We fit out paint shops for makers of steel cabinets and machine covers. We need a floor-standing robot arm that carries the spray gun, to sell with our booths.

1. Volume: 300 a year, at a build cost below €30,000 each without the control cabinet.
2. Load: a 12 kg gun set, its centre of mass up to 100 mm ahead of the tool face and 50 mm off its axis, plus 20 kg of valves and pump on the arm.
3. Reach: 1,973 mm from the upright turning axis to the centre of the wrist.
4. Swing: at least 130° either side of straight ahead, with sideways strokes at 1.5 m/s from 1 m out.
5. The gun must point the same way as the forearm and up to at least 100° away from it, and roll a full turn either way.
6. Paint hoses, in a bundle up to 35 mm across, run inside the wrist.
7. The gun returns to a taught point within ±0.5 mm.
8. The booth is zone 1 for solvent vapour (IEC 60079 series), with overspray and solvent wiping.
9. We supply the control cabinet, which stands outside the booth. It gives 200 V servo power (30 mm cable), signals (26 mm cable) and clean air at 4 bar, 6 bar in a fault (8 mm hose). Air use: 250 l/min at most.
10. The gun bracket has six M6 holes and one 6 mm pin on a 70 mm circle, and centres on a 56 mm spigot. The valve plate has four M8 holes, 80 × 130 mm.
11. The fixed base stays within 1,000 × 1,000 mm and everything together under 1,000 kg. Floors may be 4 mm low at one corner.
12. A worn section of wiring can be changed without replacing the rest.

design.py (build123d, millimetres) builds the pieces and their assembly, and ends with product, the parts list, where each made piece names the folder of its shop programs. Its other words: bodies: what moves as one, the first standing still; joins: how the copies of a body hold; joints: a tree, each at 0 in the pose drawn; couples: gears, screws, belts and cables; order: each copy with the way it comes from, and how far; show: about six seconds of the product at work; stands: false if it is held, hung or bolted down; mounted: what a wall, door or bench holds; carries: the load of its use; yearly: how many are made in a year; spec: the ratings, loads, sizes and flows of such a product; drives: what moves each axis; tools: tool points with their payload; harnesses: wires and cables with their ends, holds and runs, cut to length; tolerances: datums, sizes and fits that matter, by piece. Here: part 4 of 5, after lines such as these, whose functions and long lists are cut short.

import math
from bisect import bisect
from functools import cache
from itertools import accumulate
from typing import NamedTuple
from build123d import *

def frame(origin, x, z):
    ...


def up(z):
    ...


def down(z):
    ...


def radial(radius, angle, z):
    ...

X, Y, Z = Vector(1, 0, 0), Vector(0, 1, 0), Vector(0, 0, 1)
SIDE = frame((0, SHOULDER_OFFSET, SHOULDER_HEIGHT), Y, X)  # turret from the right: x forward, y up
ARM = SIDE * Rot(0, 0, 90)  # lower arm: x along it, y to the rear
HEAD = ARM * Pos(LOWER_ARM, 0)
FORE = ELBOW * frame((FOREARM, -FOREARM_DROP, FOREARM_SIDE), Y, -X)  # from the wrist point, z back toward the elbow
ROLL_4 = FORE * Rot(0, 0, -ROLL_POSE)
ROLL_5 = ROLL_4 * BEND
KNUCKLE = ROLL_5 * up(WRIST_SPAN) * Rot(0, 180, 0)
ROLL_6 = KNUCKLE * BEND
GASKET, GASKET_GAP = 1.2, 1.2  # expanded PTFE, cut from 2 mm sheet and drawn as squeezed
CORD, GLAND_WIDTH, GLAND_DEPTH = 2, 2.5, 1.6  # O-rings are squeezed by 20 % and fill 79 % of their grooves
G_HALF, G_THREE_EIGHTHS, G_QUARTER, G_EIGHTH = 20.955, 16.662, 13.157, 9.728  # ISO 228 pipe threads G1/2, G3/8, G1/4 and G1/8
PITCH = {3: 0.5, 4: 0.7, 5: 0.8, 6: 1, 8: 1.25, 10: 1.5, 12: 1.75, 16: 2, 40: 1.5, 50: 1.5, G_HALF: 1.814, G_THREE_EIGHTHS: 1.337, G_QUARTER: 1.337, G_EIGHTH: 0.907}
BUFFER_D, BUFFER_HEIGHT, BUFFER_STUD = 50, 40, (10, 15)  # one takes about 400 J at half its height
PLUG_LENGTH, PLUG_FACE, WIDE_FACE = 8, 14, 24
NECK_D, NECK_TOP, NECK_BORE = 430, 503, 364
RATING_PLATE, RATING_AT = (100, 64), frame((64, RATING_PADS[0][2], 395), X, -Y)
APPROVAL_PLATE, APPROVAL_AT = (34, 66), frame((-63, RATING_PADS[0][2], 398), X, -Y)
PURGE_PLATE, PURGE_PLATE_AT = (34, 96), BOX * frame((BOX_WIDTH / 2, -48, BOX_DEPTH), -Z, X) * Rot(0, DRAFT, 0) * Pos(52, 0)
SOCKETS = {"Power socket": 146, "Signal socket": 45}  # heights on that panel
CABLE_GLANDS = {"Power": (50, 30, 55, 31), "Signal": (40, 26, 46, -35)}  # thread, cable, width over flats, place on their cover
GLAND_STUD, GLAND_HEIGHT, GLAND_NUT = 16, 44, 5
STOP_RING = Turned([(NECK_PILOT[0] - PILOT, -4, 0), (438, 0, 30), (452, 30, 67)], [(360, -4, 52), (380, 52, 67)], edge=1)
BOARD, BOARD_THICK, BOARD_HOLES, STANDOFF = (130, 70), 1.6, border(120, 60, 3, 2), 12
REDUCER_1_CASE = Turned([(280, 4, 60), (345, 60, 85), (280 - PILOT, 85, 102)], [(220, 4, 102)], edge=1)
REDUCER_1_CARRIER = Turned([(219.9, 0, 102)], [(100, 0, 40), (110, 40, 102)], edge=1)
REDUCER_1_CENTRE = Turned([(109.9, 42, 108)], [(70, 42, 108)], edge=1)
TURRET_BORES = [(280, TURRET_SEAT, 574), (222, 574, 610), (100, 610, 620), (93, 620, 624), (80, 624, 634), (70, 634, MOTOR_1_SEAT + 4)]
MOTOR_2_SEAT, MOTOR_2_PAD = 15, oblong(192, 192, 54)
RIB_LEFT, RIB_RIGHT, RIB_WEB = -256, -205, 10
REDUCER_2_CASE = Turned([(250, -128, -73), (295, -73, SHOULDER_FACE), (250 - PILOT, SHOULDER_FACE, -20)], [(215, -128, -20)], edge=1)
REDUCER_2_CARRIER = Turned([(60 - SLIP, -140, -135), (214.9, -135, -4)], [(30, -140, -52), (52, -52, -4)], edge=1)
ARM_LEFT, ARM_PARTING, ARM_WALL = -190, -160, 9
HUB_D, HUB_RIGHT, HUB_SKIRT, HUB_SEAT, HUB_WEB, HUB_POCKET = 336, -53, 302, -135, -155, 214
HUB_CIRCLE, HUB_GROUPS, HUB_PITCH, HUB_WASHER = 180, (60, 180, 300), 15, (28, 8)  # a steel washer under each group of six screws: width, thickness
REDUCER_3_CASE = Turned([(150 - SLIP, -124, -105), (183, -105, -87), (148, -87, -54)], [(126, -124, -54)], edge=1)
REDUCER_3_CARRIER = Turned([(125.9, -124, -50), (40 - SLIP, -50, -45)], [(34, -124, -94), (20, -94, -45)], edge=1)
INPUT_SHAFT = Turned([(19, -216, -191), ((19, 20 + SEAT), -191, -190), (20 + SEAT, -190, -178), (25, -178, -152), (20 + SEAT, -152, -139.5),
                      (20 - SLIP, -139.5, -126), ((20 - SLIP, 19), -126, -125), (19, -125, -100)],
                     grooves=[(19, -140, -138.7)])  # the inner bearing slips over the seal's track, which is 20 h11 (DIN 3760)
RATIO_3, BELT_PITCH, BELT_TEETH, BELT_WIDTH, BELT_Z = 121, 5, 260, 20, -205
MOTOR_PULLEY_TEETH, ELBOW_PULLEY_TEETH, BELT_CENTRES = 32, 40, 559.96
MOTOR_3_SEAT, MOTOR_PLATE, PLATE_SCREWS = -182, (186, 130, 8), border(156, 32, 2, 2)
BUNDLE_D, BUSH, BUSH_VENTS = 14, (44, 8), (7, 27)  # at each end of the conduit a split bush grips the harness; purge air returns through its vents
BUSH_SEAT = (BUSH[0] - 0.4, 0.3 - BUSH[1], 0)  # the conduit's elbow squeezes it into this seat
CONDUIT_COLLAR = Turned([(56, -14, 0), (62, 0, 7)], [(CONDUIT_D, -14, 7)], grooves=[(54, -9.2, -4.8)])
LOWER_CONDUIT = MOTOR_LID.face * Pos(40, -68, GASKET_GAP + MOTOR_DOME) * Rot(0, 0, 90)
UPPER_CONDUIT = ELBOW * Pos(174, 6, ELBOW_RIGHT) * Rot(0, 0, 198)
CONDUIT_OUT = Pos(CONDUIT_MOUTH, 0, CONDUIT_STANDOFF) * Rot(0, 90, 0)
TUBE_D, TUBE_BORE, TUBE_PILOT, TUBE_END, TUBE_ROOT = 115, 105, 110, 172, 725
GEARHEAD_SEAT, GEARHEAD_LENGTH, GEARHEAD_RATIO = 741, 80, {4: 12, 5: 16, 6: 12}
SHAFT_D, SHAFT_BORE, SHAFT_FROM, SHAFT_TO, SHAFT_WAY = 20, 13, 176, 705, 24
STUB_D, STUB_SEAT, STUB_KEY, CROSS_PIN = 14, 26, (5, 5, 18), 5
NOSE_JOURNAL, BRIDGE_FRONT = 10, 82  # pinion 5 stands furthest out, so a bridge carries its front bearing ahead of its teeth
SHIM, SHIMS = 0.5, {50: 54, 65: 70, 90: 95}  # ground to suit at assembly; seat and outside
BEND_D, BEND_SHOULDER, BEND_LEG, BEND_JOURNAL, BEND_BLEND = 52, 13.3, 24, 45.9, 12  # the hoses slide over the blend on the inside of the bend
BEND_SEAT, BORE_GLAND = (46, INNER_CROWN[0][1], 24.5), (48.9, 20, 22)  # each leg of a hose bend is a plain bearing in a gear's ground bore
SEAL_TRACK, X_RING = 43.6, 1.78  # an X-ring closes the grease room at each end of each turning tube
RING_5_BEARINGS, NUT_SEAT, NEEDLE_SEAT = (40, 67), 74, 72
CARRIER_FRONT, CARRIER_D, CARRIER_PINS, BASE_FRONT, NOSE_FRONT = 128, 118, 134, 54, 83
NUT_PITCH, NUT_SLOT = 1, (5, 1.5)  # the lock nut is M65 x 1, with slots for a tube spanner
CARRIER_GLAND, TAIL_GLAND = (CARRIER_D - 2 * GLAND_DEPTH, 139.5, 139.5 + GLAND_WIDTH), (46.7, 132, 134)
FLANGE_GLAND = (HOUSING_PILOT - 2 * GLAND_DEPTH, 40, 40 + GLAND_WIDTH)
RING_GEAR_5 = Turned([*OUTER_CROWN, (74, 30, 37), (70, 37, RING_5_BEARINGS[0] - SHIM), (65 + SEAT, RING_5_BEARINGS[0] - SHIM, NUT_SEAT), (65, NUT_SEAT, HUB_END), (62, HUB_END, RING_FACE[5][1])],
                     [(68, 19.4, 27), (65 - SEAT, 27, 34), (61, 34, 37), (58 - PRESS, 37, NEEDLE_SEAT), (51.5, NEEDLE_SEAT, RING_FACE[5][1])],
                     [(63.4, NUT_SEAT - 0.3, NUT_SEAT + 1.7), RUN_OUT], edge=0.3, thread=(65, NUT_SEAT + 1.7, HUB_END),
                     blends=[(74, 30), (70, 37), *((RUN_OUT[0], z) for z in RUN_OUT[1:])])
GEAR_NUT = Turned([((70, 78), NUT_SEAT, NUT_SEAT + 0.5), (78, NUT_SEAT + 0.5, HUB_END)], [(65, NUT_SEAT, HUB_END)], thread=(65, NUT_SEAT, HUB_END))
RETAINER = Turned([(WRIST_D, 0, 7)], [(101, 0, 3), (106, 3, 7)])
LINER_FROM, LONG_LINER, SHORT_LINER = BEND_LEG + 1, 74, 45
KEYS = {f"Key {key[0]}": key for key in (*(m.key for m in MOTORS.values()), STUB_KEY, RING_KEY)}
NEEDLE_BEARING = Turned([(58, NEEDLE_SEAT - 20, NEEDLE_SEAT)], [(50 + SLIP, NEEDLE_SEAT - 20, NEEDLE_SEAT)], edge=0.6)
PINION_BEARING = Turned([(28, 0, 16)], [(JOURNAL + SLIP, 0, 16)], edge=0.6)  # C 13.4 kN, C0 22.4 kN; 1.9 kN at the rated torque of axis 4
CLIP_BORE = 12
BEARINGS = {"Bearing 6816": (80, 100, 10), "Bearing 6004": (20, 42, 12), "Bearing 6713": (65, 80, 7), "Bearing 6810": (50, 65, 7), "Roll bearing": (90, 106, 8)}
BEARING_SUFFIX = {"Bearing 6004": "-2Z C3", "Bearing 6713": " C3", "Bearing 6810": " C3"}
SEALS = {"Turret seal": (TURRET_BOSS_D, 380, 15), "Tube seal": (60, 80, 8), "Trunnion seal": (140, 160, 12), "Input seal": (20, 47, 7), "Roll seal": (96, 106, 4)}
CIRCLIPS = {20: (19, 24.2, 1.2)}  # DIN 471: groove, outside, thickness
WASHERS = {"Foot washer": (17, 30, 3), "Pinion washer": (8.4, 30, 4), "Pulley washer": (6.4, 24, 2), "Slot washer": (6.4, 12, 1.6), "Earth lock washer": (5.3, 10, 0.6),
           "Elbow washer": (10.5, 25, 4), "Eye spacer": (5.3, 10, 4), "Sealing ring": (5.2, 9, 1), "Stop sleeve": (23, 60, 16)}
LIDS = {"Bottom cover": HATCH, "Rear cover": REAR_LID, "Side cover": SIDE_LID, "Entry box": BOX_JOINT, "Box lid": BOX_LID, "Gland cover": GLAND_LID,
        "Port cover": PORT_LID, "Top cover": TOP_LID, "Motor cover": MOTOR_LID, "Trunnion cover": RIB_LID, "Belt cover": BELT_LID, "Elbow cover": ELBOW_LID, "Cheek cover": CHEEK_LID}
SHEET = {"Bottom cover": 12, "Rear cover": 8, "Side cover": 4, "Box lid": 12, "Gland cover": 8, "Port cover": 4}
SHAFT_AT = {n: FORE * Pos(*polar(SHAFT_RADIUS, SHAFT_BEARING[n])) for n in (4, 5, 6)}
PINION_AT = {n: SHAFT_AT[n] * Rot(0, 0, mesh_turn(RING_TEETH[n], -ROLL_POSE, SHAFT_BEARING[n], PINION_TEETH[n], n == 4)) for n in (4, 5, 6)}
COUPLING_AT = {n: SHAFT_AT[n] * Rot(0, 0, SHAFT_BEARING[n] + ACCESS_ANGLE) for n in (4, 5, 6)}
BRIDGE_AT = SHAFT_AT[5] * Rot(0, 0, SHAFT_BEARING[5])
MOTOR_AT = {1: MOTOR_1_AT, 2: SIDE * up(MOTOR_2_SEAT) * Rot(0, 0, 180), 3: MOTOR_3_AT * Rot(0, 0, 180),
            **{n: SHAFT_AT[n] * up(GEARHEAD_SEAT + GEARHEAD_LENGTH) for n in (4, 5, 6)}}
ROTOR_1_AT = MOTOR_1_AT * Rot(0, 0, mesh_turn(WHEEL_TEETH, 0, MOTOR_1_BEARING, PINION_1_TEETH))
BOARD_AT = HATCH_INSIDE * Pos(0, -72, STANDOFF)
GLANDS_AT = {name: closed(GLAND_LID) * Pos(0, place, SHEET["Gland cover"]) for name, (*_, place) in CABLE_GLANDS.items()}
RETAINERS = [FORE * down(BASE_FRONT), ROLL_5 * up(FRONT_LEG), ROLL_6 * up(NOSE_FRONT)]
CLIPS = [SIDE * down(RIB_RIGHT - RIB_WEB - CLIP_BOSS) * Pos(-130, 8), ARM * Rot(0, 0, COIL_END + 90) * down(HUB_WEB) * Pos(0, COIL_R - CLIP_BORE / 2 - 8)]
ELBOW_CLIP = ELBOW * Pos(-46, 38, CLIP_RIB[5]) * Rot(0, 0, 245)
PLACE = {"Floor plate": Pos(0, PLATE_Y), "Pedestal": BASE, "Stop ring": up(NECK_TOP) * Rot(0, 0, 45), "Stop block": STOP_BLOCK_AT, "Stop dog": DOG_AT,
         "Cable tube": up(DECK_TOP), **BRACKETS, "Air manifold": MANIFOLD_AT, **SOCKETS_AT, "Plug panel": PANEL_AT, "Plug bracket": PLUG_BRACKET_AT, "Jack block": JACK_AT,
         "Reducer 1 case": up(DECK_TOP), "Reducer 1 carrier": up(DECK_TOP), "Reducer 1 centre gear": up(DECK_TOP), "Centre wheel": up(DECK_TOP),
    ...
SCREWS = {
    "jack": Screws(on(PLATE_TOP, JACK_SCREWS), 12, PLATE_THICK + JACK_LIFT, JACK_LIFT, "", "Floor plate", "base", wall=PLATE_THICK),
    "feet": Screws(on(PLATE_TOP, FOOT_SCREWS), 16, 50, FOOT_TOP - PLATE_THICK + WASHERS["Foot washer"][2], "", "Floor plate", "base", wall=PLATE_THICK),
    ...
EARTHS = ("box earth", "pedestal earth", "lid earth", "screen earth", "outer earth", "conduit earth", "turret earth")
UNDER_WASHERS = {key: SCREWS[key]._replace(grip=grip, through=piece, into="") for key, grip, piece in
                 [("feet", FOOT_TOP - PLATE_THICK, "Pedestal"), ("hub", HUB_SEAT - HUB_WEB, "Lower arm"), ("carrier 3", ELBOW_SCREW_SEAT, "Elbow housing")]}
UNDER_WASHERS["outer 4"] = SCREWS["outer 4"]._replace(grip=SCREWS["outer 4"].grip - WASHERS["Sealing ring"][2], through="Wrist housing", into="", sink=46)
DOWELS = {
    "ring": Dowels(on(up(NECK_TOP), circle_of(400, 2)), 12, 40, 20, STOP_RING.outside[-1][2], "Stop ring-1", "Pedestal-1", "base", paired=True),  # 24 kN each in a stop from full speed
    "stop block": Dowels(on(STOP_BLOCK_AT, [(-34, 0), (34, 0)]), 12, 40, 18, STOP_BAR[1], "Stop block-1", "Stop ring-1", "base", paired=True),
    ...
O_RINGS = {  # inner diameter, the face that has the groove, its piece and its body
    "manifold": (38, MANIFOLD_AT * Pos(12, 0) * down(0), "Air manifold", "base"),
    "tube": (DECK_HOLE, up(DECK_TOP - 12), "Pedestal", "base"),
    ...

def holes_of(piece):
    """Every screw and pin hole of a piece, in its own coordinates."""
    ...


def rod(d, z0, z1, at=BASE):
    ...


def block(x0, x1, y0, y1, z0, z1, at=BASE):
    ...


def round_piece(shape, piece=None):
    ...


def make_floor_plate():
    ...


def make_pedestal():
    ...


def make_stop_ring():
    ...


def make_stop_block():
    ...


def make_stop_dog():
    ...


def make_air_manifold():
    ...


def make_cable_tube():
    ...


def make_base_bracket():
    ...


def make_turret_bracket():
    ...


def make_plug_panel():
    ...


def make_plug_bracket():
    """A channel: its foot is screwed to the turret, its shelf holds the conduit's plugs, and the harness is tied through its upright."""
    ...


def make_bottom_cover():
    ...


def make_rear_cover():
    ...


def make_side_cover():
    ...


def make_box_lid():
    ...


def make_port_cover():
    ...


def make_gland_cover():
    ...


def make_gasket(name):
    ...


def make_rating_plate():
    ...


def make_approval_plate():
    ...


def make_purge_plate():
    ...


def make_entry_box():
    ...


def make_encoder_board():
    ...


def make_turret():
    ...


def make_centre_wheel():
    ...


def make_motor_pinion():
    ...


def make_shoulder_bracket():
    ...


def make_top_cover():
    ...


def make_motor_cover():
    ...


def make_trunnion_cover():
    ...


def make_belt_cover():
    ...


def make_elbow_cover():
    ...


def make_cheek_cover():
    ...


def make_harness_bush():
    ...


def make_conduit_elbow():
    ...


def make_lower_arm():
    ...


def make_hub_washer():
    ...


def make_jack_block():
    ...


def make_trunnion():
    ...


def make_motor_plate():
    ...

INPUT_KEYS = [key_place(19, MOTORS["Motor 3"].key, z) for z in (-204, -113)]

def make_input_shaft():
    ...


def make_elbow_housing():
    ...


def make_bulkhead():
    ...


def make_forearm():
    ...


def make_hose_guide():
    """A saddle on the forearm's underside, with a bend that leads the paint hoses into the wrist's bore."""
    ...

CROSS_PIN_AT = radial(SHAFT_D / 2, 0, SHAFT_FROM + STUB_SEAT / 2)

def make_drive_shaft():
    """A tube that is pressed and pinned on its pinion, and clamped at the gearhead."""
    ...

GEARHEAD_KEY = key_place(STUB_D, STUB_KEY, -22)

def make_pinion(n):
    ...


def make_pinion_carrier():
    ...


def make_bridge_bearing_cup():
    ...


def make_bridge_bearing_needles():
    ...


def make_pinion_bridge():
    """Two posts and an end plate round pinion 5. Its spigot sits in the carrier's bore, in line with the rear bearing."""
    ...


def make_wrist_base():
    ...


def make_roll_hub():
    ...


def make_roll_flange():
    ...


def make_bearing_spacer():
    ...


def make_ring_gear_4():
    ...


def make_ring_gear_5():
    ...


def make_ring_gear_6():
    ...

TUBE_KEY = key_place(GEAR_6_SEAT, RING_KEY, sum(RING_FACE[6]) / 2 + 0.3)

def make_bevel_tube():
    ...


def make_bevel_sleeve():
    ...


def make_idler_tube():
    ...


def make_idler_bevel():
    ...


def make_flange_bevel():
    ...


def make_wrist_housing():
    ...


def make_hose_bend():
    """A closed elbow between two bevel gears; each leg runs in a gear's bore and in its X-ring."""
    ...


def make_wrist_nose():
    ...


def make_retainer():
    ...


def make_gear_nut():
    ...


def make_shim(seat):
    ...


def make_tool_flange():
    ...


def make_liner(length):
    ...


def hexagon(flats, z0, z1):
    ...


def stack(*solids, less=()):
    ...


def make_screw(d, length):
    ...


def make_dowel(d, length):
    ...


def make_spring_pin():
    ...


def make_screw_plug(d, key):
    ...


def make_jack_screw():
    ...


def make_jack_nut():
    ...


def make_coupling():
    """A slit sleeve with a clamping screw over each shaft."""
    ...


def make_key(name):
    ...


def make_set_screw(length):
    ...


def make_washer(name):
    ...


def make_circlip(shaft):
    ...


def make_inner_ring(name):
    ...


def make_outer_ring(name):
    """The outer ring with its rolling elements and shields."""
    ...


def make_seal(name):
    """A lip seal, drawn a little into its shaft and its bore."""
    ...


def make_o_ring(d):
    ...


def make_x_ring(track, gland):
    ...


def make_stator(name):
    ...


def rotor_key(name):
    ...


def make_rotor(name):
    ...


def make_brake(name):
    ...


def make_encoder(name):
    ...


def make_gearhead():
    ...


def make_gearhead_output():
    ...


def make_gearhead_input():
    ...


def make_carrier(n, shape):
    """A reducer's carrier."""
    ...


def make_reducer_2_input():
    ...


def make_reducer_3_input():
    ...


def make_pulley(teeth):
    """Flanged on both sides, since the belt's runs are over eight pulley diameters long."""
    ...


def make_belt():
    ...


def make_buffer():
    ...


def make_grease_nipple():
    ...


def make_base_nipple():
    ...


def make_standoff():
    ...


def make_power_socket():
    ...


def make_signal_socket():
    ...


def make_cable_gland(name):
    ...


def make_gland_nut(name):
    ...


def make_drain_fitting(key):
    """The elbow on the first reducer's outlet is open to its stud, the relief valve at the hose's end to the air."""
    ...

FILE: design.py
AIR_MOUTH, NOZZLE_MOUTH = radial(24, 50, 19), radial(20, 180, 14)
ORIFICE = 1.5  # two pass 180 l/min at 4 bar, which the exhaust valve lets out at 2.5 kPa


def make_air_elbow():
    return stack(rod(G_QUARTER, -9, 0), hexagon(17, 0, 6), rod(15, 6, 27), rod(14, -24, 0, AIR_MOUTH), less=[rod(6, -9, 22), rod(5, -24, 0, AIR_MOUTH), rod(8, -14, 0, AIR_MOUTH)])


def make_air_fitting():
    return stack(rod(G_EIGHTH, -7, 0), hexagon(13, 0, 7), rod(11, 7, 18), less=[rod(4, -7, 18), rod(6, 5, 18)])


def make_purge_nozzle():
    return stack(rod(6, -8, 0), hexagon(13, 0, 5), rod(12, 5, 24), rod(11, -20, 0, NOZZLE_MOUTH), less=[rod(4.5, 11, 21), rod(ORIFICE, 21, 24), rod(4, -20, 0, NOZZLE_MOUTH), rod(6, -12, 0, NOZZLE_MOUTH)])


def make_pressure_switch():
    return stack(rod(G_QUARTER, -8, 0), hexagon(22, 0, 8), rod(24, 8, 28), less=[rod(3, -8, 4)])


def make_exhaust_valve():
    return stack(rod(G_HALF, -11, 0), hexagon(30, 0, 9), rod(30, 9, 32), less=[rod(15, -11, 23), rod(12, -16, 16, radial(0, 0, 16))])


def p_clip(d, band, thick, hole):
    """A band round a cable of diameter d, lying along x beside its screw."""
    loop = frame((-band / 2, d / 2 + thick + hole + 1, d / 2 + thick), Y, X)
    return stack(block(-band / 2, band / 2, -hole - 1, loop.position.Y, 0, thick), rod(d + 2 * thick, 0, band, loop), less=[rod(d, 0, band, loop), rod(hole + 0.3, 0, thick)])


def make_cable_clip(d):
    return p_clip(d, 12, 2, 5)


def make_hose_eye():
    return p_clip(16, 15, 2, 5)


# ---------------------------------------------------------------- copies: place and body
WRIST_AXES = (4, 5, 6)
ROLLS = [(ROLL_4, "roll 4"), (KNUCKLE, "roll 5")]
MOTOR_BODY = {1: "turret", 2: "turret", 3: "lower arm"}
GEARHEAD = {n: f"Gearhead {GEARHEAD_RATIO[n]}" for n in WRIST_AXES}
BEARINGS_AT = {  # place, body of the outer ring, body of the inner ring
    "Bearing 6816": [(up(610), "turret", "centre gear")],
    "Bearing 6004": [(HEAD * up(z), "lower arm", "input 3") for z in (ARM_LEFT, -152)],
    "Bearing 6713": [(ROLL_4 * up(z), "roll 4", "ring 5") for z in RING_5_BEARINGS],
    "Bearing 6810": [(ROLL_4 * up(27), "ring 5", "tube 6"), (ROLL_5 * up(27), "roll 5", "idler"), (ROLL_5 * up(41), "roll 5", "idler")],
    "Roll bearing": [(seat * down(0), *pair) for seat, pair in zip(RETAINERS, [("forearm", "roll 4"), ("roll 4", "roll 5"), ("roll 5", "flange")])],
}
GASKETS = {name: name.replace("cover", "gasket").replace("Entry box", "Box gasket").replace("Box lid", "Lid gasket") for name in LIDS}
SINGLES = {
    "base": ["Floor plate", "Pedestal", "Stop ring", "Stop block", "Cable tube", "Base bracket", "Air manifold", "Reducer 1 carrier", "Bottom cover", "Rear cover", "Side cover", "Entry box", "Box lid",
             "Gland cover", "Plug panel", *SOCKETS],
    "centre gear": ["Reducer 1 centre gear", "Centre wheel"],
    "turret": ["Turret", "Turret bracket", "Reducer 1 case", "Stop dog", "Shoulder bracket", "Reducer 2 case", "Top cover", "Motor cover", "Trunnion cover", "Port cover", "Plug bracket"],
    "rotor 1": ["Motor 1 rotor"], "rotor 2": ["Motor 2 rotor"], "rotor 3": ["Motor 3 rotor"], "input 3": ["Input shaft"],
    "lower arm": ["Lower arm", "Reducer 2 carrier", "Trunnion", "Motor plate", "Jack block", "Reducer 3 case", "Belt cover"],
    "forearm": ["Elbow housing", "Reducer 3 carrier", "Elbow cover", "Cheek cover", "Bulkhead", "Forearm", "Hose guide", "Pinion carrier", "Pinion bridge", "Wrist base"],
    "ring 5": ["Gear nut"], "roll 4": ["Roll hub", "Ring gear 4"], "roll 5": ["Bevel sleeve", "Wrist nose"], "idler": ["Idler bevel"], "flange": ["Flange bevel", "Tool flange"],
}
COPIES = {
    **{name: [(PLACE[name], body)] for body, names in SINGLES.items() for name in names},
    **{GASKETS[name]: [(lid.face * up((GASKET_GAP - GASKET) / 2), SCREWS[name].body)] for name, lid in LIDS.items()},
    **{f"{name} outer": [(at, body) for at, body, _ in seats] for name, seats in BEARINGS_AT.items()},
    **{f"{name} inner": [(at, body) for at, _, body in seats] for name, seats in BEARINGS_AT.items()},
    **{f"Motor {n} {part}": [(MOTOR_AT[n], body)] for n, body in MOTOR_BODY.items() for part in ("stator", "brake", "encoder")},
    **{f"Wrist motor {part}": [(MOTOR_AT[n], "forearm") for n in WRIST_AXES] for part in ("stator", "brake", "encoder")},
    "Wrist motor rotor": [(MOTOR_AT[n], f"rotor {n}") for n in WRIST_AXES],
    **{f"{name} case": [(SHAFT_AT[n] * up(GEARHEAD_SEAT), "forearm") for n in WRIST_AXES if GEARHEAD[n] == name] for name in GEARHEAD.values()},
    **{f"{name} output": [(COUPLING_AT[n] * up(GEARHEAD_SEAT), f"shaft {n}") for n in WRIST_AXES if GEARHEAD[n] == name] for name in GEARHEAD.values()},
    **{f"{name} input": [(MOTOR_AT[n], f"rotor {n}") for n in WRIST_AXES if GEARHEAD[n] == name] for name in GEARHEAD.values()},
    **{f"Pinion {n}": [(PINION_AT[n], f"shaft {n}")] for n in WRIST_AXES},
    "Drive shaft": [(PINION_AT[n], f"shaft {n}") for n in WRIST_AXES],
    "Spring pin": [(PINION_AT[n] * CROSS_PIN_AT, f"shaft {n}") for n in WRIST_AXES],
    "Coupling": [(COUPLING_AT[n], f"shaft {n}") for n in WRIST_AXES],
    "Front pinion bearing": [(SHAFT_AT[n] * up(CARRIER_FRONT), "forearm") for n in (4, 6)],
    "Bridge bearing": [(BRIDGE_AT * up(BRIDGE_FRONT), "forearm")],
    "Bridge needles": [(BRIDGE_AT * up(BRIDGE_FRONT), "forearm")],
    "Rear pinion bearing": [(SHAFT_AT[n] * down(TUBE_END), "forearm") for n in WRIST_AXES],
    "Rating plate": [(RATING_AT, "base")],
    "Approval plate": [(APPROVAL_AT, "base")],
    "Purge plate": [(PURGE_PLATE_AT, "base")],
    **{f"{name} gland": [(at, "base")] for name, at in GLANDS_AT.items()},
    **{f"{name} gland nut": [(at * down(-SHEET["Gland cover"]), "base")] for name, at in GLANDS_AT.items()},
    "Encoder board": [(BOARD_AT, "base")],
    "Cable clip": list(zip(CLIPS, ("turret", "lower arm"))),
    "Elbow clip": [(ELBOW_CLIP, "forearm")],
    "Harness bush": [(LOWER_CONDUIT * up(BUSH_SEAT[1]), "turret"), (UPPER_CONDUIT * up(BUSH_SEAT[1]), "forearm")],
    "Conduit elbow": [(LOWER_CONDUIT, "turret"), (UPPER_CONDUIT, "forearm")],
    "Conduit collar": [(LOWER_CONDUIT * CONDUIT_OUT, "turret"), (UPPER_CONDUIT * CONDUIT_OUT, "forearm")],
    **{name: [(seat * up(s.grip), s.body) for seat in s.seats] for name, s in (("Foot washer", UNDER_WASHERS["feet"]), ("Elbow washer", UNDER_WASHERS["carrier 3"]))},
    "Hub washer": [(ARM * Rot(0, 0, group) * down(HUB_WEB), "lower arm") for group in HUB_GROUPS],
    "Jack nut": [(SCREWS["belt jack"].seats[0], "lower arm")],
    "Earth lock washer": [(SCREWS[key].seats[0], SCREWS[key].body) for key in EARTHS],
    "Stop sleeve": [(seat, "forearm") for seat in SCREWS["stops 3"].seats],
    "Turret seal": [(up(NECK_TOP + STOP_RING.inside[1][1]), "base")],
    "Tube seal": [(down(TURRET_BORES[4][2]), "turret")],
    "Trunnion seal": [(SIDE * down(RIB_RIGHT), "turret")],
    "Input seal": [(HEAD * up(-135), "lower arm")],
    "Motor pinion": [(ROTOR_1_AT, "rotor 1")],
    "Pinion washer": [(SCREWS["pinion 1"].seats[0] * up(1), "rotor 1")],
    "Reducer 2 input": [(MOTOR_AT[2] * up(-MOTOR_2_SEAT), "rotor 2")],
    "Reducer 3 input": [(HEAD, "input 3")],
    "Motor pulley": [(MOTOR_AT[3] * up(-MOTOR_3_SEAT), "rotor 3")],
    "Elbow pulley": [(HEAD, "input 3")],
    "Pulley washer": [(SCREWS[key].seats[0] * up(0.5), SCREWS[key].body) for key in ("motor pulley", "elbow pulley")],
    "Slot washer": [(seat * up(MOTOR_PLATE[2]), "lower arm") for seat in SCREWS["motor plate"].seats],
    "Belt": [(HEAD, "lower arm")],
    "Key 8": [(ROTOR_1_AT * rotor_key("Motor 1"), "rotor 1")],
    "Key 10": [(MOTOR_AT[2] * rotor_key("Motor 2"), "rotor 2")],

    "Key 6": [(MOTOR_AT[3] * rotor_key("Motor 3"), "rotor 3"), *((HEAD * at, "input 3") for at in INPUT_KEYS)],
    "Key 5": [(COUPLING_AT[n] * up(GEARHEAD_SEAT) * GEARHEAD_KEY, f"shaft {n}") for n in WRIST_AXES],
    "Key 4": [(MOTOR_AT[n] * rotor_key("Wrist motor"), f"rotor {n}") for n in WRIST_AXES],
    "Key 3": [(ROLL_4 * TUBE_KEY, "tube 6")],
    "Circlip 20": [(HEAD * up(INPUT_SHAFT.grooves[0][1]), "input 3")],
    "Bearing spacer": [(ROLL_4, "ring 5")],
    "Shim 50": [(ROLL_4 * down(27), "tube 6"), (ROLL_5 * down(27), "idler"), (KNUCKLE * down(47), "idler")],
    "Shim 65": [(ROLL_4 * down(RING_5_BEARINGS[0]), "ring 5")],
    "Shim 90": [(ROLL_5 * down(33), "roll 5"), (ROLL_6 * down(75), "flange")],
    "Bore seal": [(at * up(BORE_GLAND[1] + 1), body) for at, body in ((ROLL_4, "tube 6"), (ROLL_5, "idler"), (KNUCKLE, "idler"), (ROLL_6, "flange"))],
    "Tail seal": [(FORE * up(TAIL_GLAND[1] + 1), "forearm")],
    "O ring 104": [(at * up(FLANGE_GLAND[1] + GLAND_WIDTH / 2), body) for at, body in ROLLS],
    "Sealing ring": [(seat * up(UNDER_WASHERS["outer 4"].grip), f"roll {n}") for n in (4, 5) for seat in SCREWS[f"outer {n}"].seats],
    "O ring 114": [(FORE * up(CARRIER_GLAND[1] + GLAND_WIDTH / 2), "forearm")],
    "Ring gear 5": [(ROLL_4, "ring 5")],
    "Needle bearing": [(ROLL_4, "ring 5")],
    "Bevel tube": [(ROLL_4, "tube 6")],
    "Ring gear 6": [(ROLL_4, "tube 6")],
    "Idler tube": [(ROLL_5, "idler")],
    "Wrist housing": ROLLS,
    "Hose bend": ROLLS,
    "Retainer": list(zip(RETAINERS, ("forearm", "roll 4", "roll 5"))),
    "Roll seal": [(at * down(RETAINER.outside[0][2]), body) for at, body in zip(RETAINERS, ("forearm", "roll 4", "roll 5"))],
    "Roll flange": ROLLS,
    "Long liner": [(ROLL_4 * up(LINER_FROM), "tube 6")],
    "Short liner": [(ROLL_5 * up(LINER_FROM), "idler"), (ROLL_6 * up(LINER_FROM), "flange")],
    "Eye spacer": [(SCREWS["hose eye"].seats[0], "roll 4")],
    "Hose eye": [(SCREWS["hose eye"].seats[0] * up(WASHERS["Eye spacer"][2]), "roll 4")],
}
FASTENERS = {}  # the copies of each set
for _key, _set in SCREWS.items():
    _name = f"Screw M{_set.d}x{_set.length}" if _set.part == "Screw" else _set.part
    _copies = COPIES.setdefault(_name, [])
    FASTENERS[_key] = [f"{_name}-{len(_copies) + k + 1}" for k in range(len(_set.seats))]
    _copies += [(seat * up(_set.grip), _set.body) for seat in _set.seats]

PINS = {}  # the copies of each set of dowels
for _key, _set in DOWELS.items():
    _name = f"Dowel {_set.d}x{_set.length}"
    _copies = COPIES.setdefault(_name, [])
    PINS[_key] = [f"{_name}-{len(_copies) + k + 1}" for k in range(len(_set.seats))]
    _copies += [(seat * up(-_set.depth), _set.body) for seat in _set.seats]
RINGS = {}  # the copy in each groove
for _key, (_d, _face, _, _body) in O_RINGS.items():
    COPIES.setdefault(f"O ring {_d}", []).append((_face * up(-GLAND_DEPTH / 2), _body))
    RINGS[_key] = f"O ring {_d}-{len(COPIES[f'O ring {_d}'])}"


def placed(name, piece):
    return [at * piece for at, _ in COPIES[name]]


if __name__ == "__main__":
    assembly = Compound(children=[
        *placed("Floor plate", make_floor_plate()),  # Floor plate
        *placed("Pedestal", make_pedestal()),  # Pedestal
        *placed("Stop ring", make_stop_ring()),  # Stop ring
        *placed("Stop block", make_stop_block()),  # Stop block
        *placed("Cable tube", make_cable_tube()),  # Cable tube
        *placed("Base bracket", make_base_bracket()),  # Base bracket
        *placed("Air manifold", make_air_manifold()),  # Air manifold
        *placed("Reducer 1 carrier", make_carrier(1, REDUCER_1_CARRIER)),  # Reducer 1 carrier
        *placed("Bottom cover", make_bottom_cover()),  # Bottom cover
        *placed("Rear cover", make_rear_cover()),  # Rear cover
        *placed("Side cover", make_side_cover()),  # Side cover
        *placed("Entry box", make_entry_box()),  # Entry box
        *placed("Box lid", make_box_lid()),  # Box lid
        *placed("Power socket", make_power_socket()),  # Power socket
        *placed("Signal socket", make_signal_socket()),  # Signal socket
        *placed("Plug panel", make_plug_panel()),  # Plug panel
        *placed("Gland cover", make_gland_cover()),  # Gland cover
        *placed("Power gland", make_cable_gland("Power")),  # Power gland
        *placed("Signal gland", make_cable_gland("Signal")),  # Signal gland
        *placed("Power gland nut", make_gland_nut("Power")),  # Power gland nut
        *placed("Signal gland nut", make_gland_nut("Signal")),  # Signal gland nut
        *placed("Reducer 1 centre gear", round_piece(REDUCER_1_CENTRE, "Reducer 1 centre gear")),  # Reducer 1 centre gear
        *placed("Centre wheel", make_centre_wheel()),  # Centre wheel
        *placed("Turret", make_turret()),  # Turret
        *placed("Turret bracket", make_turret_bracket()),  # Turret bracket
        *placed("Reducer 1 case", round_piece(REDUCER_1_CASE, "Reducer 1 case")),  # Reducer 1 case
        *placed("Stop dog", make_stop_dog()),  # Stop dog
        *placed("Shoulder bracket", make_shoulder_bracket()),  # Shoulder bracket
        *placed("Reducer 2 case", round_piece(REDUCER_2_CASE, "Reducer 2 case")),  # Reducer 2 case
        *placed("Top cover", make_top_cover()),  # Top cover
        *placed("Port cover", make_port_cover()),  # Port cover
        *placed("Plug bracket", make_plug_bracket()),  # Plug bracket
        *placed("Motor cover", make_motor_cover()),  # Motor cover
        *placed("Trunnion cover", make_trunnion_cover()),  # Trunnion cover
        *placed("Motor 1 rotor", make_rotor("Motor 1")),  # Motor 1 rotor
        *placed("Motor 2 rotor", make_rotor("Motor 2")),  # Motor 2 rotor
        *placed("Motor 3 rotor", make_rotor("Motor 3")),  # Motor 3 rotor
        *placed("Input shaft", make_input_shaft()),  # Input shaft
        *placed("Lower arm", make_lower_arm()),  # Lower arm
        *placed("Reducer 2 carrier", make_carrier(2, REDUCER_2_CARRIER)),  # Reducer 2 carrier
        *placed("Trunnion", make_trunnion()),  # Trunnion
        *placed("Motor plate", make_motor_plate()),  # Motor plate
        *placed("Jack block", make_jack_block()),  # Jack block
        *placed("Reducer 3 case", round_piece(REDUCER_3_CASE, "Reducer 3 case")),  # Reducer 3 case
        *placed("Belt cover", make_belt_cover()),  # Belt cover
        *placed("Elbow housing", make_elbow_housing()),  # Elbow housing
        *placed("Reducer 3 carrier", make_carrier(3, REDUCER_3_CARRIER)),  # Reducer 3 carrier
        *placed("Elbow cover", make_elbow_cover()),  # Elbow cover
        *placed("Cheek cover", make_cheek_cover()),  # Cheek cover
        *placed("Bulkhead", make_bulkhead()),  # Bulkhead
        *placed("Forearm", make_forearm()),  # Forearm
        *placed("Hose guide", make_hose_guide()),  # Hose guide
        *placed("Pinion carrier", make_pinion_carrier()),  # Pinion carrier
        *placed("Pinion bridge", make_pinion_bridge()),  # Pinion bridge
        *placed("Bridge bearing", make_bridge_bearing_cup()),  # Bridge bearing
        *placed("Bridge needles", make_bridge_bearing_needles()),  # Bridge needles
        *placed("Wrist base", make_wrist_base()),  # Wrist base
        *placed("Roll hub", make_roll_hub()),  # Roll hub
        *placed("Ring gear 4", make_ring_gear_4()),  # Ring gear 4
        *placed("Bevel sleeve", make_bevel_sleeve()),  # Bevel sleeve
        *placed("Wrist nose", make_wrist_nose()),  # Wrist nose
        *placed("Idler bevel", make_idler_bevel()),  # Idler bevel
        *placed("Flange bevel", make_flange_bevel()),  # Flange bevel
        *placed("Tool flange", make_tool_flange()),  # Tool flange
        *placed("Bottom gasket", make_gasket("Bottom cover")),  # Bottom gasket
        *placed("Rear gasket", make_gasket("Rear cover")),  # Rear gasket
        *placed("Side gasket", make_gasket("Side cover")),  # Side gasket
        *placed("Box gasket", make_gasket("Entry box")),  # Box gasket
        *placed("Lid gasket", make_gasket("Box lid")),  # Lid gasket
        *placed("Gland gasket", make_gasket("Gland cover")),  # Gland gasket
        *placed("Port gasket", make_gasket("Port cover")),  # Port gasket
        *placed("Top gasket", make_gasket("Top cover")),  # Top gasket
        *placed("Motor gasket", make_gasket("Motor cover")),  # Motor gasket
        *placed("Trunnion gasket", make_gasket("Trunnion cover")),  # Trunnion gasket
        *placed("Belt gasket", make_gasket("Belt cover")),  # Belt gasket
        *placed("Elbow gasket", make_gasket("Elbow cover")),  # Elbow gasket
        *placed("Cheek gasket", make_gasket("Cheek cover")),  # Cheek gasket
        *placed("Bearing 6816 outer", make_outer_ring("Bearing 6816")),  # Bearing 6816 outer
        *placed("Bearing 6004 outer", make_outer_ring("Bearing 6004")),  # Bearing 6004 outer
        *placed("Bearing 6713 outer", make_outer_ring("Bearing 6713")),  # Bearing 6713 outer
        *placed("Bearing 6810 outer", make_outer_ring("Bearing 6810")),  # Bearing 6810 outer
        *placed("Roll bearing outer", make_outer_ring("Roll bearing")),  # Roll bearing outer
        *placed("Bearing 6816 inner", make_inner_ring("Bearing 6816")),  # Bearing 6816 inner
        *placed("Bearing 6004 inner", make_inner_ring("Bearing 6004")),  # Bearing 6004 inner
        *placed("Bearing 6713 inner", make_inner_ring("Bearing 6713")),  # Bearing 6713 inner
        *placed("Bearing 6810 inner", make_inner_ring("Bearing 6810")),  # Bearing 6810 inner
        *placed("Roll bearing inner", make_inner_ring("Roll bearing")),  # Roll bearing inner
        *placed("Motor 1 stator", make_stator("Motor 1")),  # Motor 1 stator
        *placed("Motor 1 brake", make_brake("Motor 1")),  # Motor 1 brake
        *placed("Motor 1 encoder", make_encoder("Motor 1")),  # Motor 1 encoder
        *placed("Motor 2 stator", make_stator("Motor 2")),  # Motor 2 stator
        *placed("Motor 2 brake", make_brake("Motor 2")),  # Motor 2 brake
        *placed("Motor 2 encoder", make_encoder("Motor 2")),  # Motor 2 encoder
        *placed("Motor 3 stator", make_stator("Motor 3")),  # Motor 3 stator
        *placed("Motor 3 brake", make_brake("Motor 3")),  # Motor 3 brake
        *placed("Motor 3 encoder", make_encoder("Motor 3")),  # Motor 3 encoder
        *placed("Wrist motor stator", make_stator("Wrist motor")),  # Wrist motor stator
        *placed("Wrist motor brake", make_brake("Wrist motor")),  # Wrist motor brake
        *placed("Wrist motor encoder", make_encoder("Wrist motor")),  # Wrist motor encoder
        *placed("Wrist motor rotor", make_rotor("Wrist motor")),  # Wrist motor rotor
        *placed("Gearhead 12 case", make_gearhead()),  # Gearhead 12 case
        *placed("Gearhead 16 case", make_gearhead()),  # Gearhead 16 case
        *placed("Gearhead 12 output", make_gearhead_output()),  # Gearhead 12 output
        *placed("Gearhead 16 output", make_gearhead_output()),  # Gearhead 16 output
        *placed("Gearhead 12 input", make_gearhead_input()),  # Gearhead 12 input
        *placed("Gearhead 16 input", make_gearhead_input()),  # Gearhead 16 input
        *placed("Pinion 4", make_pinion(4)),  # Pinion 4
        *placed("Pinion 5", make_pinion(5)),  # Pinion 5
        *placed("Pinion 6", make_pinion(6)),  # Pinion 6
        *placed("Drive shaft", make_drive_shaft()),  # Drive shaft
        *placed("Spring pin", make_spring_pin()),  # Spring pin
        *placed("Coupling", make_coupling()),  # Coupling
        *placed("Front pinion bearing", round_piece(PINION_BEARING)),  # Front pinion bearing
        *placed("Rear pinion bearing", round_piece(PINION_BEARING)),  # Rear pinion bearing
        *placed("Rating plate", make_rating_plate()),  # Rating plate
        *placed("Approval plate", make_approval_plate()),  # Approval plate
        *placed("Purge plate", make_purge_plate()),  # Purge plate
        *placed("Encoder board", make_encoder_board()),  # Encoder board
        *placed("Cable clip", make_cable_clip(CLIP_BORE)),  # Cable clip
        *placed("Elbow clip", make_cable_clip(BUNDLE_D)),  # Elbow clip
        *placed("Harness bush", make_harness_bush()),  # Harness bush
        *placed("Conduit elbow", make_conduit_elbow()),  # Conduit elbow
        *placed("Conduit collar", round_piece(CONDUIT_COLLAR)),  # Conduit collar
        *placed("Foot washer", make_washer("Foot washer")),  # Foot washer
        *placed("Elbow washer", make_washer("Elbow washer")),  # Elbow washer
        *placed("Hub washer", make_hub_washer()),  # Hub washer
        *placed("Jack nut", make_jack_nut()),  # Jack nut
        *placed("Earth lock washer", make_washer("Earth lock washer")),  # Earth lock washer
        *placed("Stop sleeve", make_washer("Stop sleeve")),  # Stop sleeve
        *placed("Turret seal", make_seal("Turret seal")),  # Turret seal
        *placed("Tube seal", make_seal("Tube seal")),  # Tube seal
        *placed("Trunnion seal", make_seal("Trunnion seal")),  # Trunnion seal
        *placed("Input seal", make_seal("Input seal")),  # Input seal
        *placed("Motor pinion", make_motor_pinion()),  # Motor pinion
        *placed("Pinion washer", make_washer("Pinion washer")),  # Pinion washer
        *placed("Reducer 2 input", make_reducer_2_input()),  # Reducer 2 input
        *placed("Reducer 3 input", make_reducer_3_input()),  # Reducer 3 input
        *placed("Motor pulley", make_pulley(MOTOR_PULLEY_TEETH)),  # Motor pulley
        *placed("Elbow pulley", make_pulley(ELBOW_PULLEY_TEETH)),  # Elbow pulley
        *placed("Pulley washer", make_washer("Pulley washer")),  # Pulley washer
        *placed("Slot washer", make_washer("Slot washer")),  # Slot washer
        *placed("Belt", make_belt()),  # Belt
        *placed("Key 8", make_key("Key 8")),  # Key 8
        *placed("Key 10", make_key("Key 10")),  # Key 10
        *placed("Key 6", make_key("Key 6")),  # Key 6
        *placed("Key 5", make_key("Key 5")),  # Key 5
        *placed("Key 4", make_key("Key 4")),  # Key 4
        *placed("Key 3", make_key("Key 3")),  # Key 3
        *placed("Circlip 20", make_circlip(20)),  # Circlip 20
        *placed("Gear nut", make_gear_nut()),  # Gear nut
        *placed("Locking screw", make_set_screw(6)),  # Locking screw
        *placed("Bearing spacer", make_bearing_spacer()),  # Bearing spacer
        *placed("Shim 50", make_shim(50)),  # Shim 50
        *placed("Shim 65", make_shim(65)),  # Shim 65
        *placed("Shim 90", make_shim(90)),  # Shim 90
        *placed("Bore seal", make_x_ring(BEND_JOURNAL, BORE_GLAND)),  # Bore seal
        *placed("Tail seal", make_x_ring(SEAL_TRACK, TAIL_GLAND)),  # Tail seal
        *placed("O ring 114", make_o_ring(114)),  # O ring 114
        *placed("Ring gear 5", make_ring_gear_5()),  # Ring gear 5
        *placed("Needle bearing", round_piece(NEEDLE_BEARING)),  # Needle bearing
        *placed("Bevel tube", make_bevel_tube()),  # Bevel tube
        *placed("Ring gear 6", make_ring_gear_6()),  # Ring gear 6
        *placed("Idler tube", make_idler_tube()),  # Idler tube
        *placed("Wrist housing", make_wrist_housing()),  # Wrist housing
        *placed("Hose bend", make_hose_bend()),  # Hose bend
        *placed("Retainer", make_retainer()),  # Retainer
        *placed("Roll seal", make_seal("Roll seal")),  # Roll seal
        *placed("Roll flange", make_roll_flange()),  # Roll flange
        *placed("O ring 104", make_o_ring(104)),  # O ring 104
        *placed("Sealing ring", make_washer("Sealing ring")),  # Sealing ring
        *placed("Long liner", make_liner(LONG_LINER)),  # Long liner
        *placed("Short liner", make_liner(SHORT_LINER)),  # Short liner
        *placed("Eye spacer", make_washer("Eye spacer")),  # Eye spacer
        *placed("Hose eye", make_hose_eye()),  # Hose eye
        *placed("Screw M16x50", make_screw(16, 50)),  # Screw M16x50
        *placed("Screw M8x45", make_screw(8, 45)),  # Screw M8x45
        *placed("Screw M12x55", make_screw(12, 55)),  # Screw M12x55
        *placed("Screw M6x25", make_screw(6, 25)),  # Screw M6x25
        *placed("Screw M6x20", make_screw(6, 20)),  # Screw M6x20
        *placed("Screw M6x16", make_screw(6, 16)),  # Screw M6x16
        *placed("Screw M8x25", make_screw(8, 25)),  # Screw M8x25
        *placed("Screw M4x10", make_screw(4, 10)),  # Screw M4x10
        *placed("Screw M5x12", make_screw(5, 12)),  # Screw M5x12
        *placed("Air elbow", make_air_elbow()),  # Air elbow
        *placed("Air fitting", make_air_fitting()),  # Air fitting
        *placed("Pressure switch", make_pressure_switch()),  # Pressure switch
        *placed("Exhaust valve", make_exhaust_valve()),  # Exhaust valve
        *placed("Standoff", make_standoff()),  # Standoff
        *placed("Screw M3x6", make_screw(3, 6)),  # Screw M3x6
        *placed("Screw M5x8", make_screw(5, 8)),  # Screw M5x8
        *placed("Buffer", make_buffer()),  # Buffer
        *placed("Screw M12x45", make_screw(12, 45)),  # Screw M12x45
        *placed("Screw M8x20", make_screw(8, 20)),  # Screw M8x20
        *placed("Screw M5x16", make_screw(5, 16)),  # Screw M5x16
        *placed("Screw M12x35", make_screw(12, 35)),  # Screw M12x35
        *placed("Screw M8x75", make_screw(8, 75)),  # Screw M8x75
        *placed("Screw M12x30", make_screw(12, 30)),  # Screw M12x30
        *placed("Grease nipple", make_grease_nipple()),  # Grease nipple
        *placed("Base nipple", make_base_nipple()),  # Base nipple
        *placed("Drain elbow", make_drain_fitting("outlet 1")),  # Drain elbow
        *placed("Relief valve", make_drain_fitting("relief")),  # Relief valve
        *placed("Screw plug", make_screw_plug(G_EIGHTH, 5)),  # Screw plug
        *placed("Outlet plug", make_screw_plug(G_QUARTER, 7)),  # Outlet plug
        *placed("Collar screw", make_set_screw(6)),  # Collar screw
        *placed("Screw M5x25", make_screw(5, 25)),  # Screw M5x25
        *placed("Jack screw", make_jack_screw()),  # Jack screw
        *placed("Screw M6x50", make_screw(6, 50)),  # Screw M6x50
        *placed("Screw M8x35", make_screw(8, 35)),  # Screw M8x35
        *placed("Purge nozzle", make_purge_nozzle()),  # Purge nozzle
        *placed("Screw M5x20", make_screw(5, 20)),  # Screw M5x20
        *placed("Screw M10x40", make_screw(10, 40)),  # Screw M10x40
        *placed("Screw M16x25", make_screw(16, 25)),  # Screw M16x25
        *placed("Screw M8x40", make_screw(8, 40)),  # Screw M8x40
        *placed("Screw M4x16", make_screw(4, 16)),  # Screw M4x16
        *placed("Screw M4x12", make_screw(4, 12)),  # Screw M4x12
        *placed("Screw M4x55", make_screw(4, 55)),  # Screw M4x55
        *placed("Screw M5x50", make_screw(5, 50)),  # Screw M5x50
        *placed("Set screw", make_set_screw(5)),  # Set screw
        *placed("Dowel 12x40", make_dowel(12, 40)),  # Dowel 12x40
        *placed("Dowel 6x20", make_dowel(6, 20)),  # Dowel 6x20
        *placed("Dowel 12x20", make_dowel(12, 20)),  # Dowel 12x20
        *placed("Dowel 4x10", make_dowel(4, 10)),  # Dowel 4x10
        *placed("O ring 38", make_o_ring(38)),  # O ring 38
        *placed("O ring 62", make_o_ring(62)),  # O ring 62
        *placed("O ring 110", make_o_ring(110)),  # O ring 110
        *placed("O ring 200", make_o_ring(200)),  # O ring 200
        *placed("O ring 280", make_o_ring(280)),  # O ring 280
        *placed("O ring 250", make_o_ring(250)),  # O ring 250
        *placed("O ring 30", make_o_ring(30)),  # O ring 30
        *placed("O ring 46", make_o_ring(46)),  # O ring 46
        *placed("O ring 214", make_o_ring(214)),  # O ring 214
        *placed("O ring 150", make_o_ring(150)),  # O ring 150
        *placed("O ring 160", make_o_ring(160)),  # O ring 160
    ])

# ---------------------------------------------------------------- pieces
PAINT = "#dfe6cf paint"  # near Munsell 10GY9/1
IRON, CAST_ALU, ALU, BRONZE = "ductile iron", "aluminium A356", "aluminium 6061-T6", "phosphor bronze"
STEEL, STAINLESS, GEAR_STEEL = "mild steel S235", "stainless steel 304", "case-hardening steel 16MnCr5"
MADE = [
    (IRON, PAINT, ["Pedestal", "Stop ring", "Turret", "Shoulder bracket"]),
    (CAST_ALU, PAINT, ["Entry box", "Top cover", "Motor cover", "Trunnion cover", "Lower arm", "Belt cover", "Elbow housing", "Elbow cover", "Cheek cover",
                       "Conduit elbow", "Forearm", "Wrist housing"]),
    (ALU, PAINT, ["Box lid", "Bulkhead", "Pinion carrier", "Wrist base", "Wrist nose"]),
    (ALU, "aluminium", ["Air manifold"]),
    (STEEL, PAINT, ["Floor plate", "Bottom cover", "Rear cover", "Gland cover", "Port cover"]),
    (STEEL, "zinc steel", ["Base bracket", "Turret bracket", "Plug panel", "Plug bracket", "Motor plate", "Jack block"]),
    ("steel C45", PAINT, ["Trunnion", "Stop block", "Stop dog"]),
    ("steel C45", "steel", ["Cable tube", "Drive shaft", "Hub washer", "Gear nut", "Bearing spacer", "Pinion bridge"]),
    ("alloy steel 42CrMo4", "steel", ["Input shaft", "Roll hub"]),
    (GEAR_STEEL, "steel", ["Centre wheel", "Motor pinion", "Pinion 4", "Pinion 5", "Pinion 6", "Ring gear 4", "Ring gear 5", "Ring gear 6", "Bevel tube",
                           "Bevel sleeve", "Idler tube", "Idler bevel", "Flange bevel"]),
    (STAINLESS, "stainless steel", ["Side cover", "Rating plate", "Approval plate", "Purge plate", "Retainer", "Roll flange", "Tool flange", *(f"Shim {seat}" for seat in SHIMS)]),
    (BRONZE, "bronze", ["Hose bend"]),
    ("PTFE", "white plastic", ["Long liner", "Short liner"]),
    ("PA12", "black plastic", ["Hose guide"]),
    ("expanded PTFE", "white plastic", [*GASKETS.values()]),
    ("rubber NBR", "grey rubber", ["Harness bush"]),
    ("FR4", "green", ["Encoder board"]),
]


def point(at, x=0, y=0, z=0):
    return [round(v, 3) for v in (at * Pos(x, y, z)).position]


def way(at, sign=1, axis="z"):
    return [round(sign * v, 6) + 0 for v in getattr(Plane(at), f"{axis}_dir")]


def tapped(piece):
    return [{"male": False, "d": h.thread, "pitch": PITCH[h.thread], "from": point(h.mouth), "to": point(h.mouth, z=-h.thread_depth)} for h in holes_of(piece) if h.thread]


def bought(name, grams, finish="steel", material="steel", stud=None, threads=(), **more):
    threads = [*threads, *([{"male": True, "d": stud[0], "pitch": PITCH[stud[0]], "from": [0, 0, 0], "to": [0, 0, -stud[1]]}] if stud else [])]
    return {"bought": name, "grams": grams, "finish": finish, "material": material, **({"threads": threads} if threads else {}), **more}


def unit(piece, name, parts):
    """The parts of one bought unit: part, grams and finish."""
    return {f"{piece} {part}": bought(name, grams, finish, threads=tapped(f"{piece} {part}") if f"{piece} {part}" in PLACE else ()) for part, grams, finish in parts}


def servo(piece, rating, grams):
    shares = [("stator", 0.58, "black paint"), ("rotor", 0.24, "steel"), ("brake", 0.15, "dark grey paint"), ("encoder", 0.03, "red plastic")]
    return unit(piece, f"AC servo motor 200 V {rating}, to 3000 rpm, with shaft seal, 24 V spring brake and 17-bit absolute encoder", [(p, round(grams * s), f) for p, s, f in shares])


BEARING_NAMES = {name: f"{'crossed roller bearing' if name == 'Roll bearing' else 'ball bearing ' + name[-4:] + BEARING_SUFFIX.get(name, '') + ','} {d} x {outer} x {width}"
                 for name, (d, outer, width) in BEARINGS.items()}
BEARING_GRAMS = {"Bearing 6816": 150, "Bearing 6004": 68, "Bearing 6713": 70, "Bearing 6810": 52, "Roll bearing": 120}
BLACK_SCREWS = {f"Screw M{s.d}x{s.length}" for key, s in SCREWS.items() if s.d >= 10 or key == "case 3"}  # class 12.9
pieces = {
    **{name: {"folder": name.lower().replace(" ", "_"), "material": material, "finish": finish} for material, finish, names in MADE for name in names},
    **{name: {"bought": f"ISO4762 {name[6:]}", "finish": "blackened steel" if name in BLACK_SCREWS else "stainless steel"} for name in COPIES if name.startswith("Screw M")},
    **servo("Motor 1", "2.5 kW, 8 N m", 12500), **servo("Motor 2", "4 kW, 19.1 N m", 24000),
    **servo("Motor 3", "1 kW, 4.8 N m, flat", 5800), **servo("Wrist motor", "0.5 kW, 1.6 N m", 2100),
    **unit("Reducer 1", "hollow cycloidal reducer 34.86:1, 1960 N m, with main bearings and seal", [("case", 24000, "blackened steel"), ("carrier", 30000, "steel"), ("centre gear", 2700, "steel")]),
    **unit("Reducer 2", "cycloidal reducer 162:1, 3700 N m, with main bearings and seal", [("case", 15000, "blackened steel"), ("carrier", 29000, "steel"), ("input", 750, "steel")]),
    **unit("Reducer 3", "cycloidal reducer 121:1, 784 N m, with main bearings and seal", [("case", 3400, "blackened steel"), ("carrier", 5900, "steel"), ("input", 180, "steel")]),
    **{f"{name} {part}": bought(f"planetary gearbox size 60, {name[-2:]}:1, 44 N m, backlash 3 arcmin", grams, threads=tapped("Gearhead") * (part == "case"))
       for name in GEARHEAD.values() for part, grams in (("case", 680), ("output", 340), ("input", 80))},
    **{f"{name} {ring}": bought(BEARING_NAMES[name], round(grams * share), material="bearing steel") for name, grams in BEARING_GRAMS.items() for ring, share in (("outer", 0.62), ("inner", 0.38))},
    **{name: bought("rotary shaft seal {} x {} x {}, FKM".format(*size), round(size[0] * size[2] ** 2 / 150), "black rubber", "rubber FKM") for name, size in SEALS.items()},
    **{f"O ring {d}": bought(f"O-ring {d} x {CORD}, FKM", round(d / 55, 1), "black rubber", "rubber FKM") for d in (int(name[7:]) for name in COPIES if name.startswith("O ring"))},
    **{name: bought("parallel key DIN 6885 A {} x {} x {}".format(*key), round(math.prod(key) * 0.0074, 1)) for name, key in KEYS.items()},
    **{f"Circlip {d}": bought(f"external circlip DIN 471 {d} x {size[2]}", round(d * size[2] ** 2 / 22, 1), "blackened steel", "spring steel") for d, size in CIRCLIPS.items()},
    "Foot washer": {"bought": "ISO7089 M16", "finish": "blackened steel"},
    "Slot washer": {"bought": "ISO7089 M6"},
    "Bore seal": bought(f"X-ring 47.35 x {X_RING}, FKM, for turning shafts", 0.7, "black rubber", "rubber FKM"),
    "Tail seal": bought(f"X-ring 44.17 x {X_RING}, FKM, for turning shafts", 0.7, "black rubber", "rubber FKM"),
    "Sealing ring": bought("sealing ring DIN 7603 A 5 x 9 x 1, aluminium", 0.1, "aluminium", "aluminium"),
    "Locking screw": bought("hexagon socket set screw M4 x 6 with a brass tip", 0.4, "blackened steel", stud=(4, 6)),
    "Pinion washer": bought("hardened end washer 8.4 x 30 x 4", 20),
    "Earth lock washer": bought("serrated lock washer DIN 6798 A 5.3", 0.3, "zinc steel", "spring steel"),
    "Pulley washer": bought("large washer 6.4 x 24 x 2", 7),
    "Set screw": {"bought": "ISO4026 M4x5"},
    "Collar screw": {"bought": "ISO4026 M4x6"},
    "Jack screw": {"bought": "ISO4017 M6x50"},
    "Jack nut": {"bought": "ISO4032 M6"},
    "Elbow washer": bought("hardened thick washer DIN 7349 10.5 x 25 x 4", 13, "blackened steel"),
    **{f"Dowel {s.d}x{s.length}": bought(f"hardened dowel pin {'ISO 8735, with pulling thread,' if s.d > 4 else 'ISO 8734'} {s.d} m6 x {s.length}", round(s.d ** 2 * s.length * 0.006, 1)) for s in DOWELS.values()},
    "Spring pin": bought(f"coiled spring pin, heavy, ISO 8748 {CROSS_PIN} x {SHAFT_D}", 2.3, "blackened steel", "spring steel"),
    "Screw plug": bought("hexagon socket screw plug G1/8, with thread sealant", 3, "zinc steel", stud=(G_EIGHTH, PLUG_LENGTH)),
    "Outlet plug": bought("hexagon socket screw plug G1/4, with thread sealant", 7, "zinc steel", stud=(G_QUARTER, PLUG_LENGTH)),
    "Coupling": bought("rigid clamp coupling 38 x 50, slit, bores 20 and 14 with keyway, two M5 screws, 40 N m", 330, "blackened steel"),
    "Front pinion bearing": bought("drawn cup needle bearing HK2216, 22 x 28 x 16", 24, material="bearing steel"),
    "Rear pinion bearing": bought("drawn cup needle bearing HK2216-2RS, sealed, 22 x 28 x 16", 24, material="bearing steel"),
    "Needle bearing": bought("drawn cup needle bearing HK5020, 50 x 58 x 20", 72, material="bearing steel"),
    "Bridge bearing": bought("drawn cup needle bearing HK1010, 10 x 14 x 10", 2.25, "bright steel", "case-hardened sheet steel"),
    "Bridge needles": bought("drawn cup needle bearing HK1010, 10 x 14 x 10", 1.84, "bright steel", "bearing steel 100Cr6 needles in a steel cage"),
    "Motor pulley": bought("timing pulley HTD 5M, 32 teeth, two flanges, 20 mm belt, bore 19, keyway", 300),
    "Elbow pulley": bought("timing pulley HTD 5M, 40 teeth, two flanges, 20 mm belt, bore 19, keyway", 515),
    "Belt": bought(f"timing belt HTD 5M, 20 wide, {BELT_TEETH * BELT_PITCH} long, antistatic", 90, "black rubber", "rubber", flexible=True),
    "Buffer": bought(f"polyurethane buffer {BUFFER_D} x {BUFFER_HEIGHT}, 92 Shore A, one stud M10", 130, "#dcd9b8 rubber", "rubber", BUFFER_STUD),
    "Stop sleeve": bought("polyurethane ring buffer {} x {} x {}, 92 Shore A".format(*WASHERS["Stop sleeve"]), 48, "#dcd9b8 rubber", "rubber"),
    "Drain elbow": bought("push-in swivel elbow G1/8, tube 8", 20, "brass", "brass", (G_EIGHTH, 7)),
    "Relief valve": bought("grease relief valve, opens at 0.1 bar, with a push-in port for tube 8 and a stud M6", 20, "brass", "brass", (6, 6)),
    "Grease nipple": bought("grease nipple DIN 71412 A M6", 3, "zinc steel", stud=(6, 6)),
    "Base nipple": bought("button head grease nipple DIN 3404, head 16, G3/8", 28, "zinc steel", stud=(G_THREE_EIGHTHS, 8)),
    "Standoff": bought("hexagon standoff M3 x 12, male and female", 2, "brass", "brass", (3, 5),
                       [{"male": False, "d": 3, "pitch": 0.5, "from": [0, 0, STANDOFF], "to": [0, 0, STANDOFF - 7]}]),
    "Power socket": bought("heavy-duty connector size 24B, sealed bulkhead housing with screw locking, crimp modules 2 x 4 poles 40 A and 4 x 8 poles 16 A, 400 V", 420, "grey paint", "aluminium"),
    "Signal socket": bought("circular connector MIL-DTL-5015 28-16, 20 poles, potted flange socket with flange seal", 110, "black paint", "aluminium"),
    **{f"{name} gland": bought(f"cable gland Ex e M{thread} x 1.5 for cable {cable}, with strain relief and sealing ring", 7 * thread, "nickel", "brass", (thread, GLAND_STUD))
       for name, (thread, cable, *_) in CABLE_GLANDS.items()},
    **{f"{name} gland nut": bought(f"lock nut M{thread} x 1.5 for a cable gland", 0.6 * thread, "nickel", "brass",
                                   threads=[{"male": False, "d": thread, "pitch": PITCH[thread], "from": [0, 0, 0], "to": [0, 0, GLAND_NUT]}]) for name, (thread, *_) in CABLE_GLANDS.items()},
    "Air elbow": bought("push-in swivel elbow G1/4, tube 8", 28, "black plastic", "brass", (G_QUARTER, 9)),
    "Air fitting": bought("push-in fitting G1/8, tube 6", 14, "brass", "brass", (G_EIGHTH, 7)),
    "Purge nozzle": bought(f"metering nozzle, orifice {ORIFICE}, with a push-in port for tube 6 and a stud M6", 16, "brass", "brass", (6, 8)),
    "Pressure switch": bought("pressure switch G1/4, makes at 0.5 kPa over the room, intrinsically safe, with cable", 70, "blue plastic", "brass", (G_QUARTER, 8)),
    "Exhaust valve": bought("purge exhaust valve G1/2, opens at 2 kPa, with flow switch and spark arrestor, intrinsically safe, with cable", 160, "brass", "brass", (G_HALF, 11)),
    "Cable clip": bought(f"loop cable clamp {CLIP_BORE}, lined, for an M5 screw", 6, "zinc steel"),
    "Elbow clip": bought(f"loop cable clamp {BUNDLE_D}, lined, for an M5 screw", 7, "zinc steel"),
    "Hose eye": bought("loop hose clamp 16, lined, for an M5 screw", 11, "black rubber"),
    "Eye spacer": bought("spacer sleeve 5.3 x 10 x 4", 2, "blackened steel"),
    "Conduit collar": bought("conduit gland for 50 mm conduit, push-in, with seal", 20, "black plastic", "PA6"),
}

for _name, _shape in {"Ring gear 5": RING_GEAR_5, "Gear nut": GEAR_NUT}.items():
    _d, _from, _to = _shape.thread
    pieces[_name]["threads"] = [{"male": _shape is not GEAR_NUT, "d": _d, "pitch": NUT_PITCH, "from": [0, 0, _from], "to": [0, 0, _to]}]

# ---------------------------------------------------------------- motion
bodies = {"base": []}
for _name, _copies in COPIES.items():
    for _k, (_, _body) in enumerate(_copies):
        bodies.setdefault(_body, []).append(f"{_name}-{_k + 1}")


def hinge(name, parent, body, at, sign=1, limits=None, pose=0):
    return {"name": name, "type": "hinge", "on": parent, "moves": body, "at": point(at), "axis": way(at, sign), **({"range": [end - pose for end in limits]} if limits else {})}


def gearhead(n, part):
    return f"{GEARHEAD[n]} {part}-{2 if n == 6 else 1}"


def couple(follows, drive, ratio, follower, driver, **more):
    return {"follows": follows, "drive": drive, "ratio": ratio, "between": [follower, driver], **more}
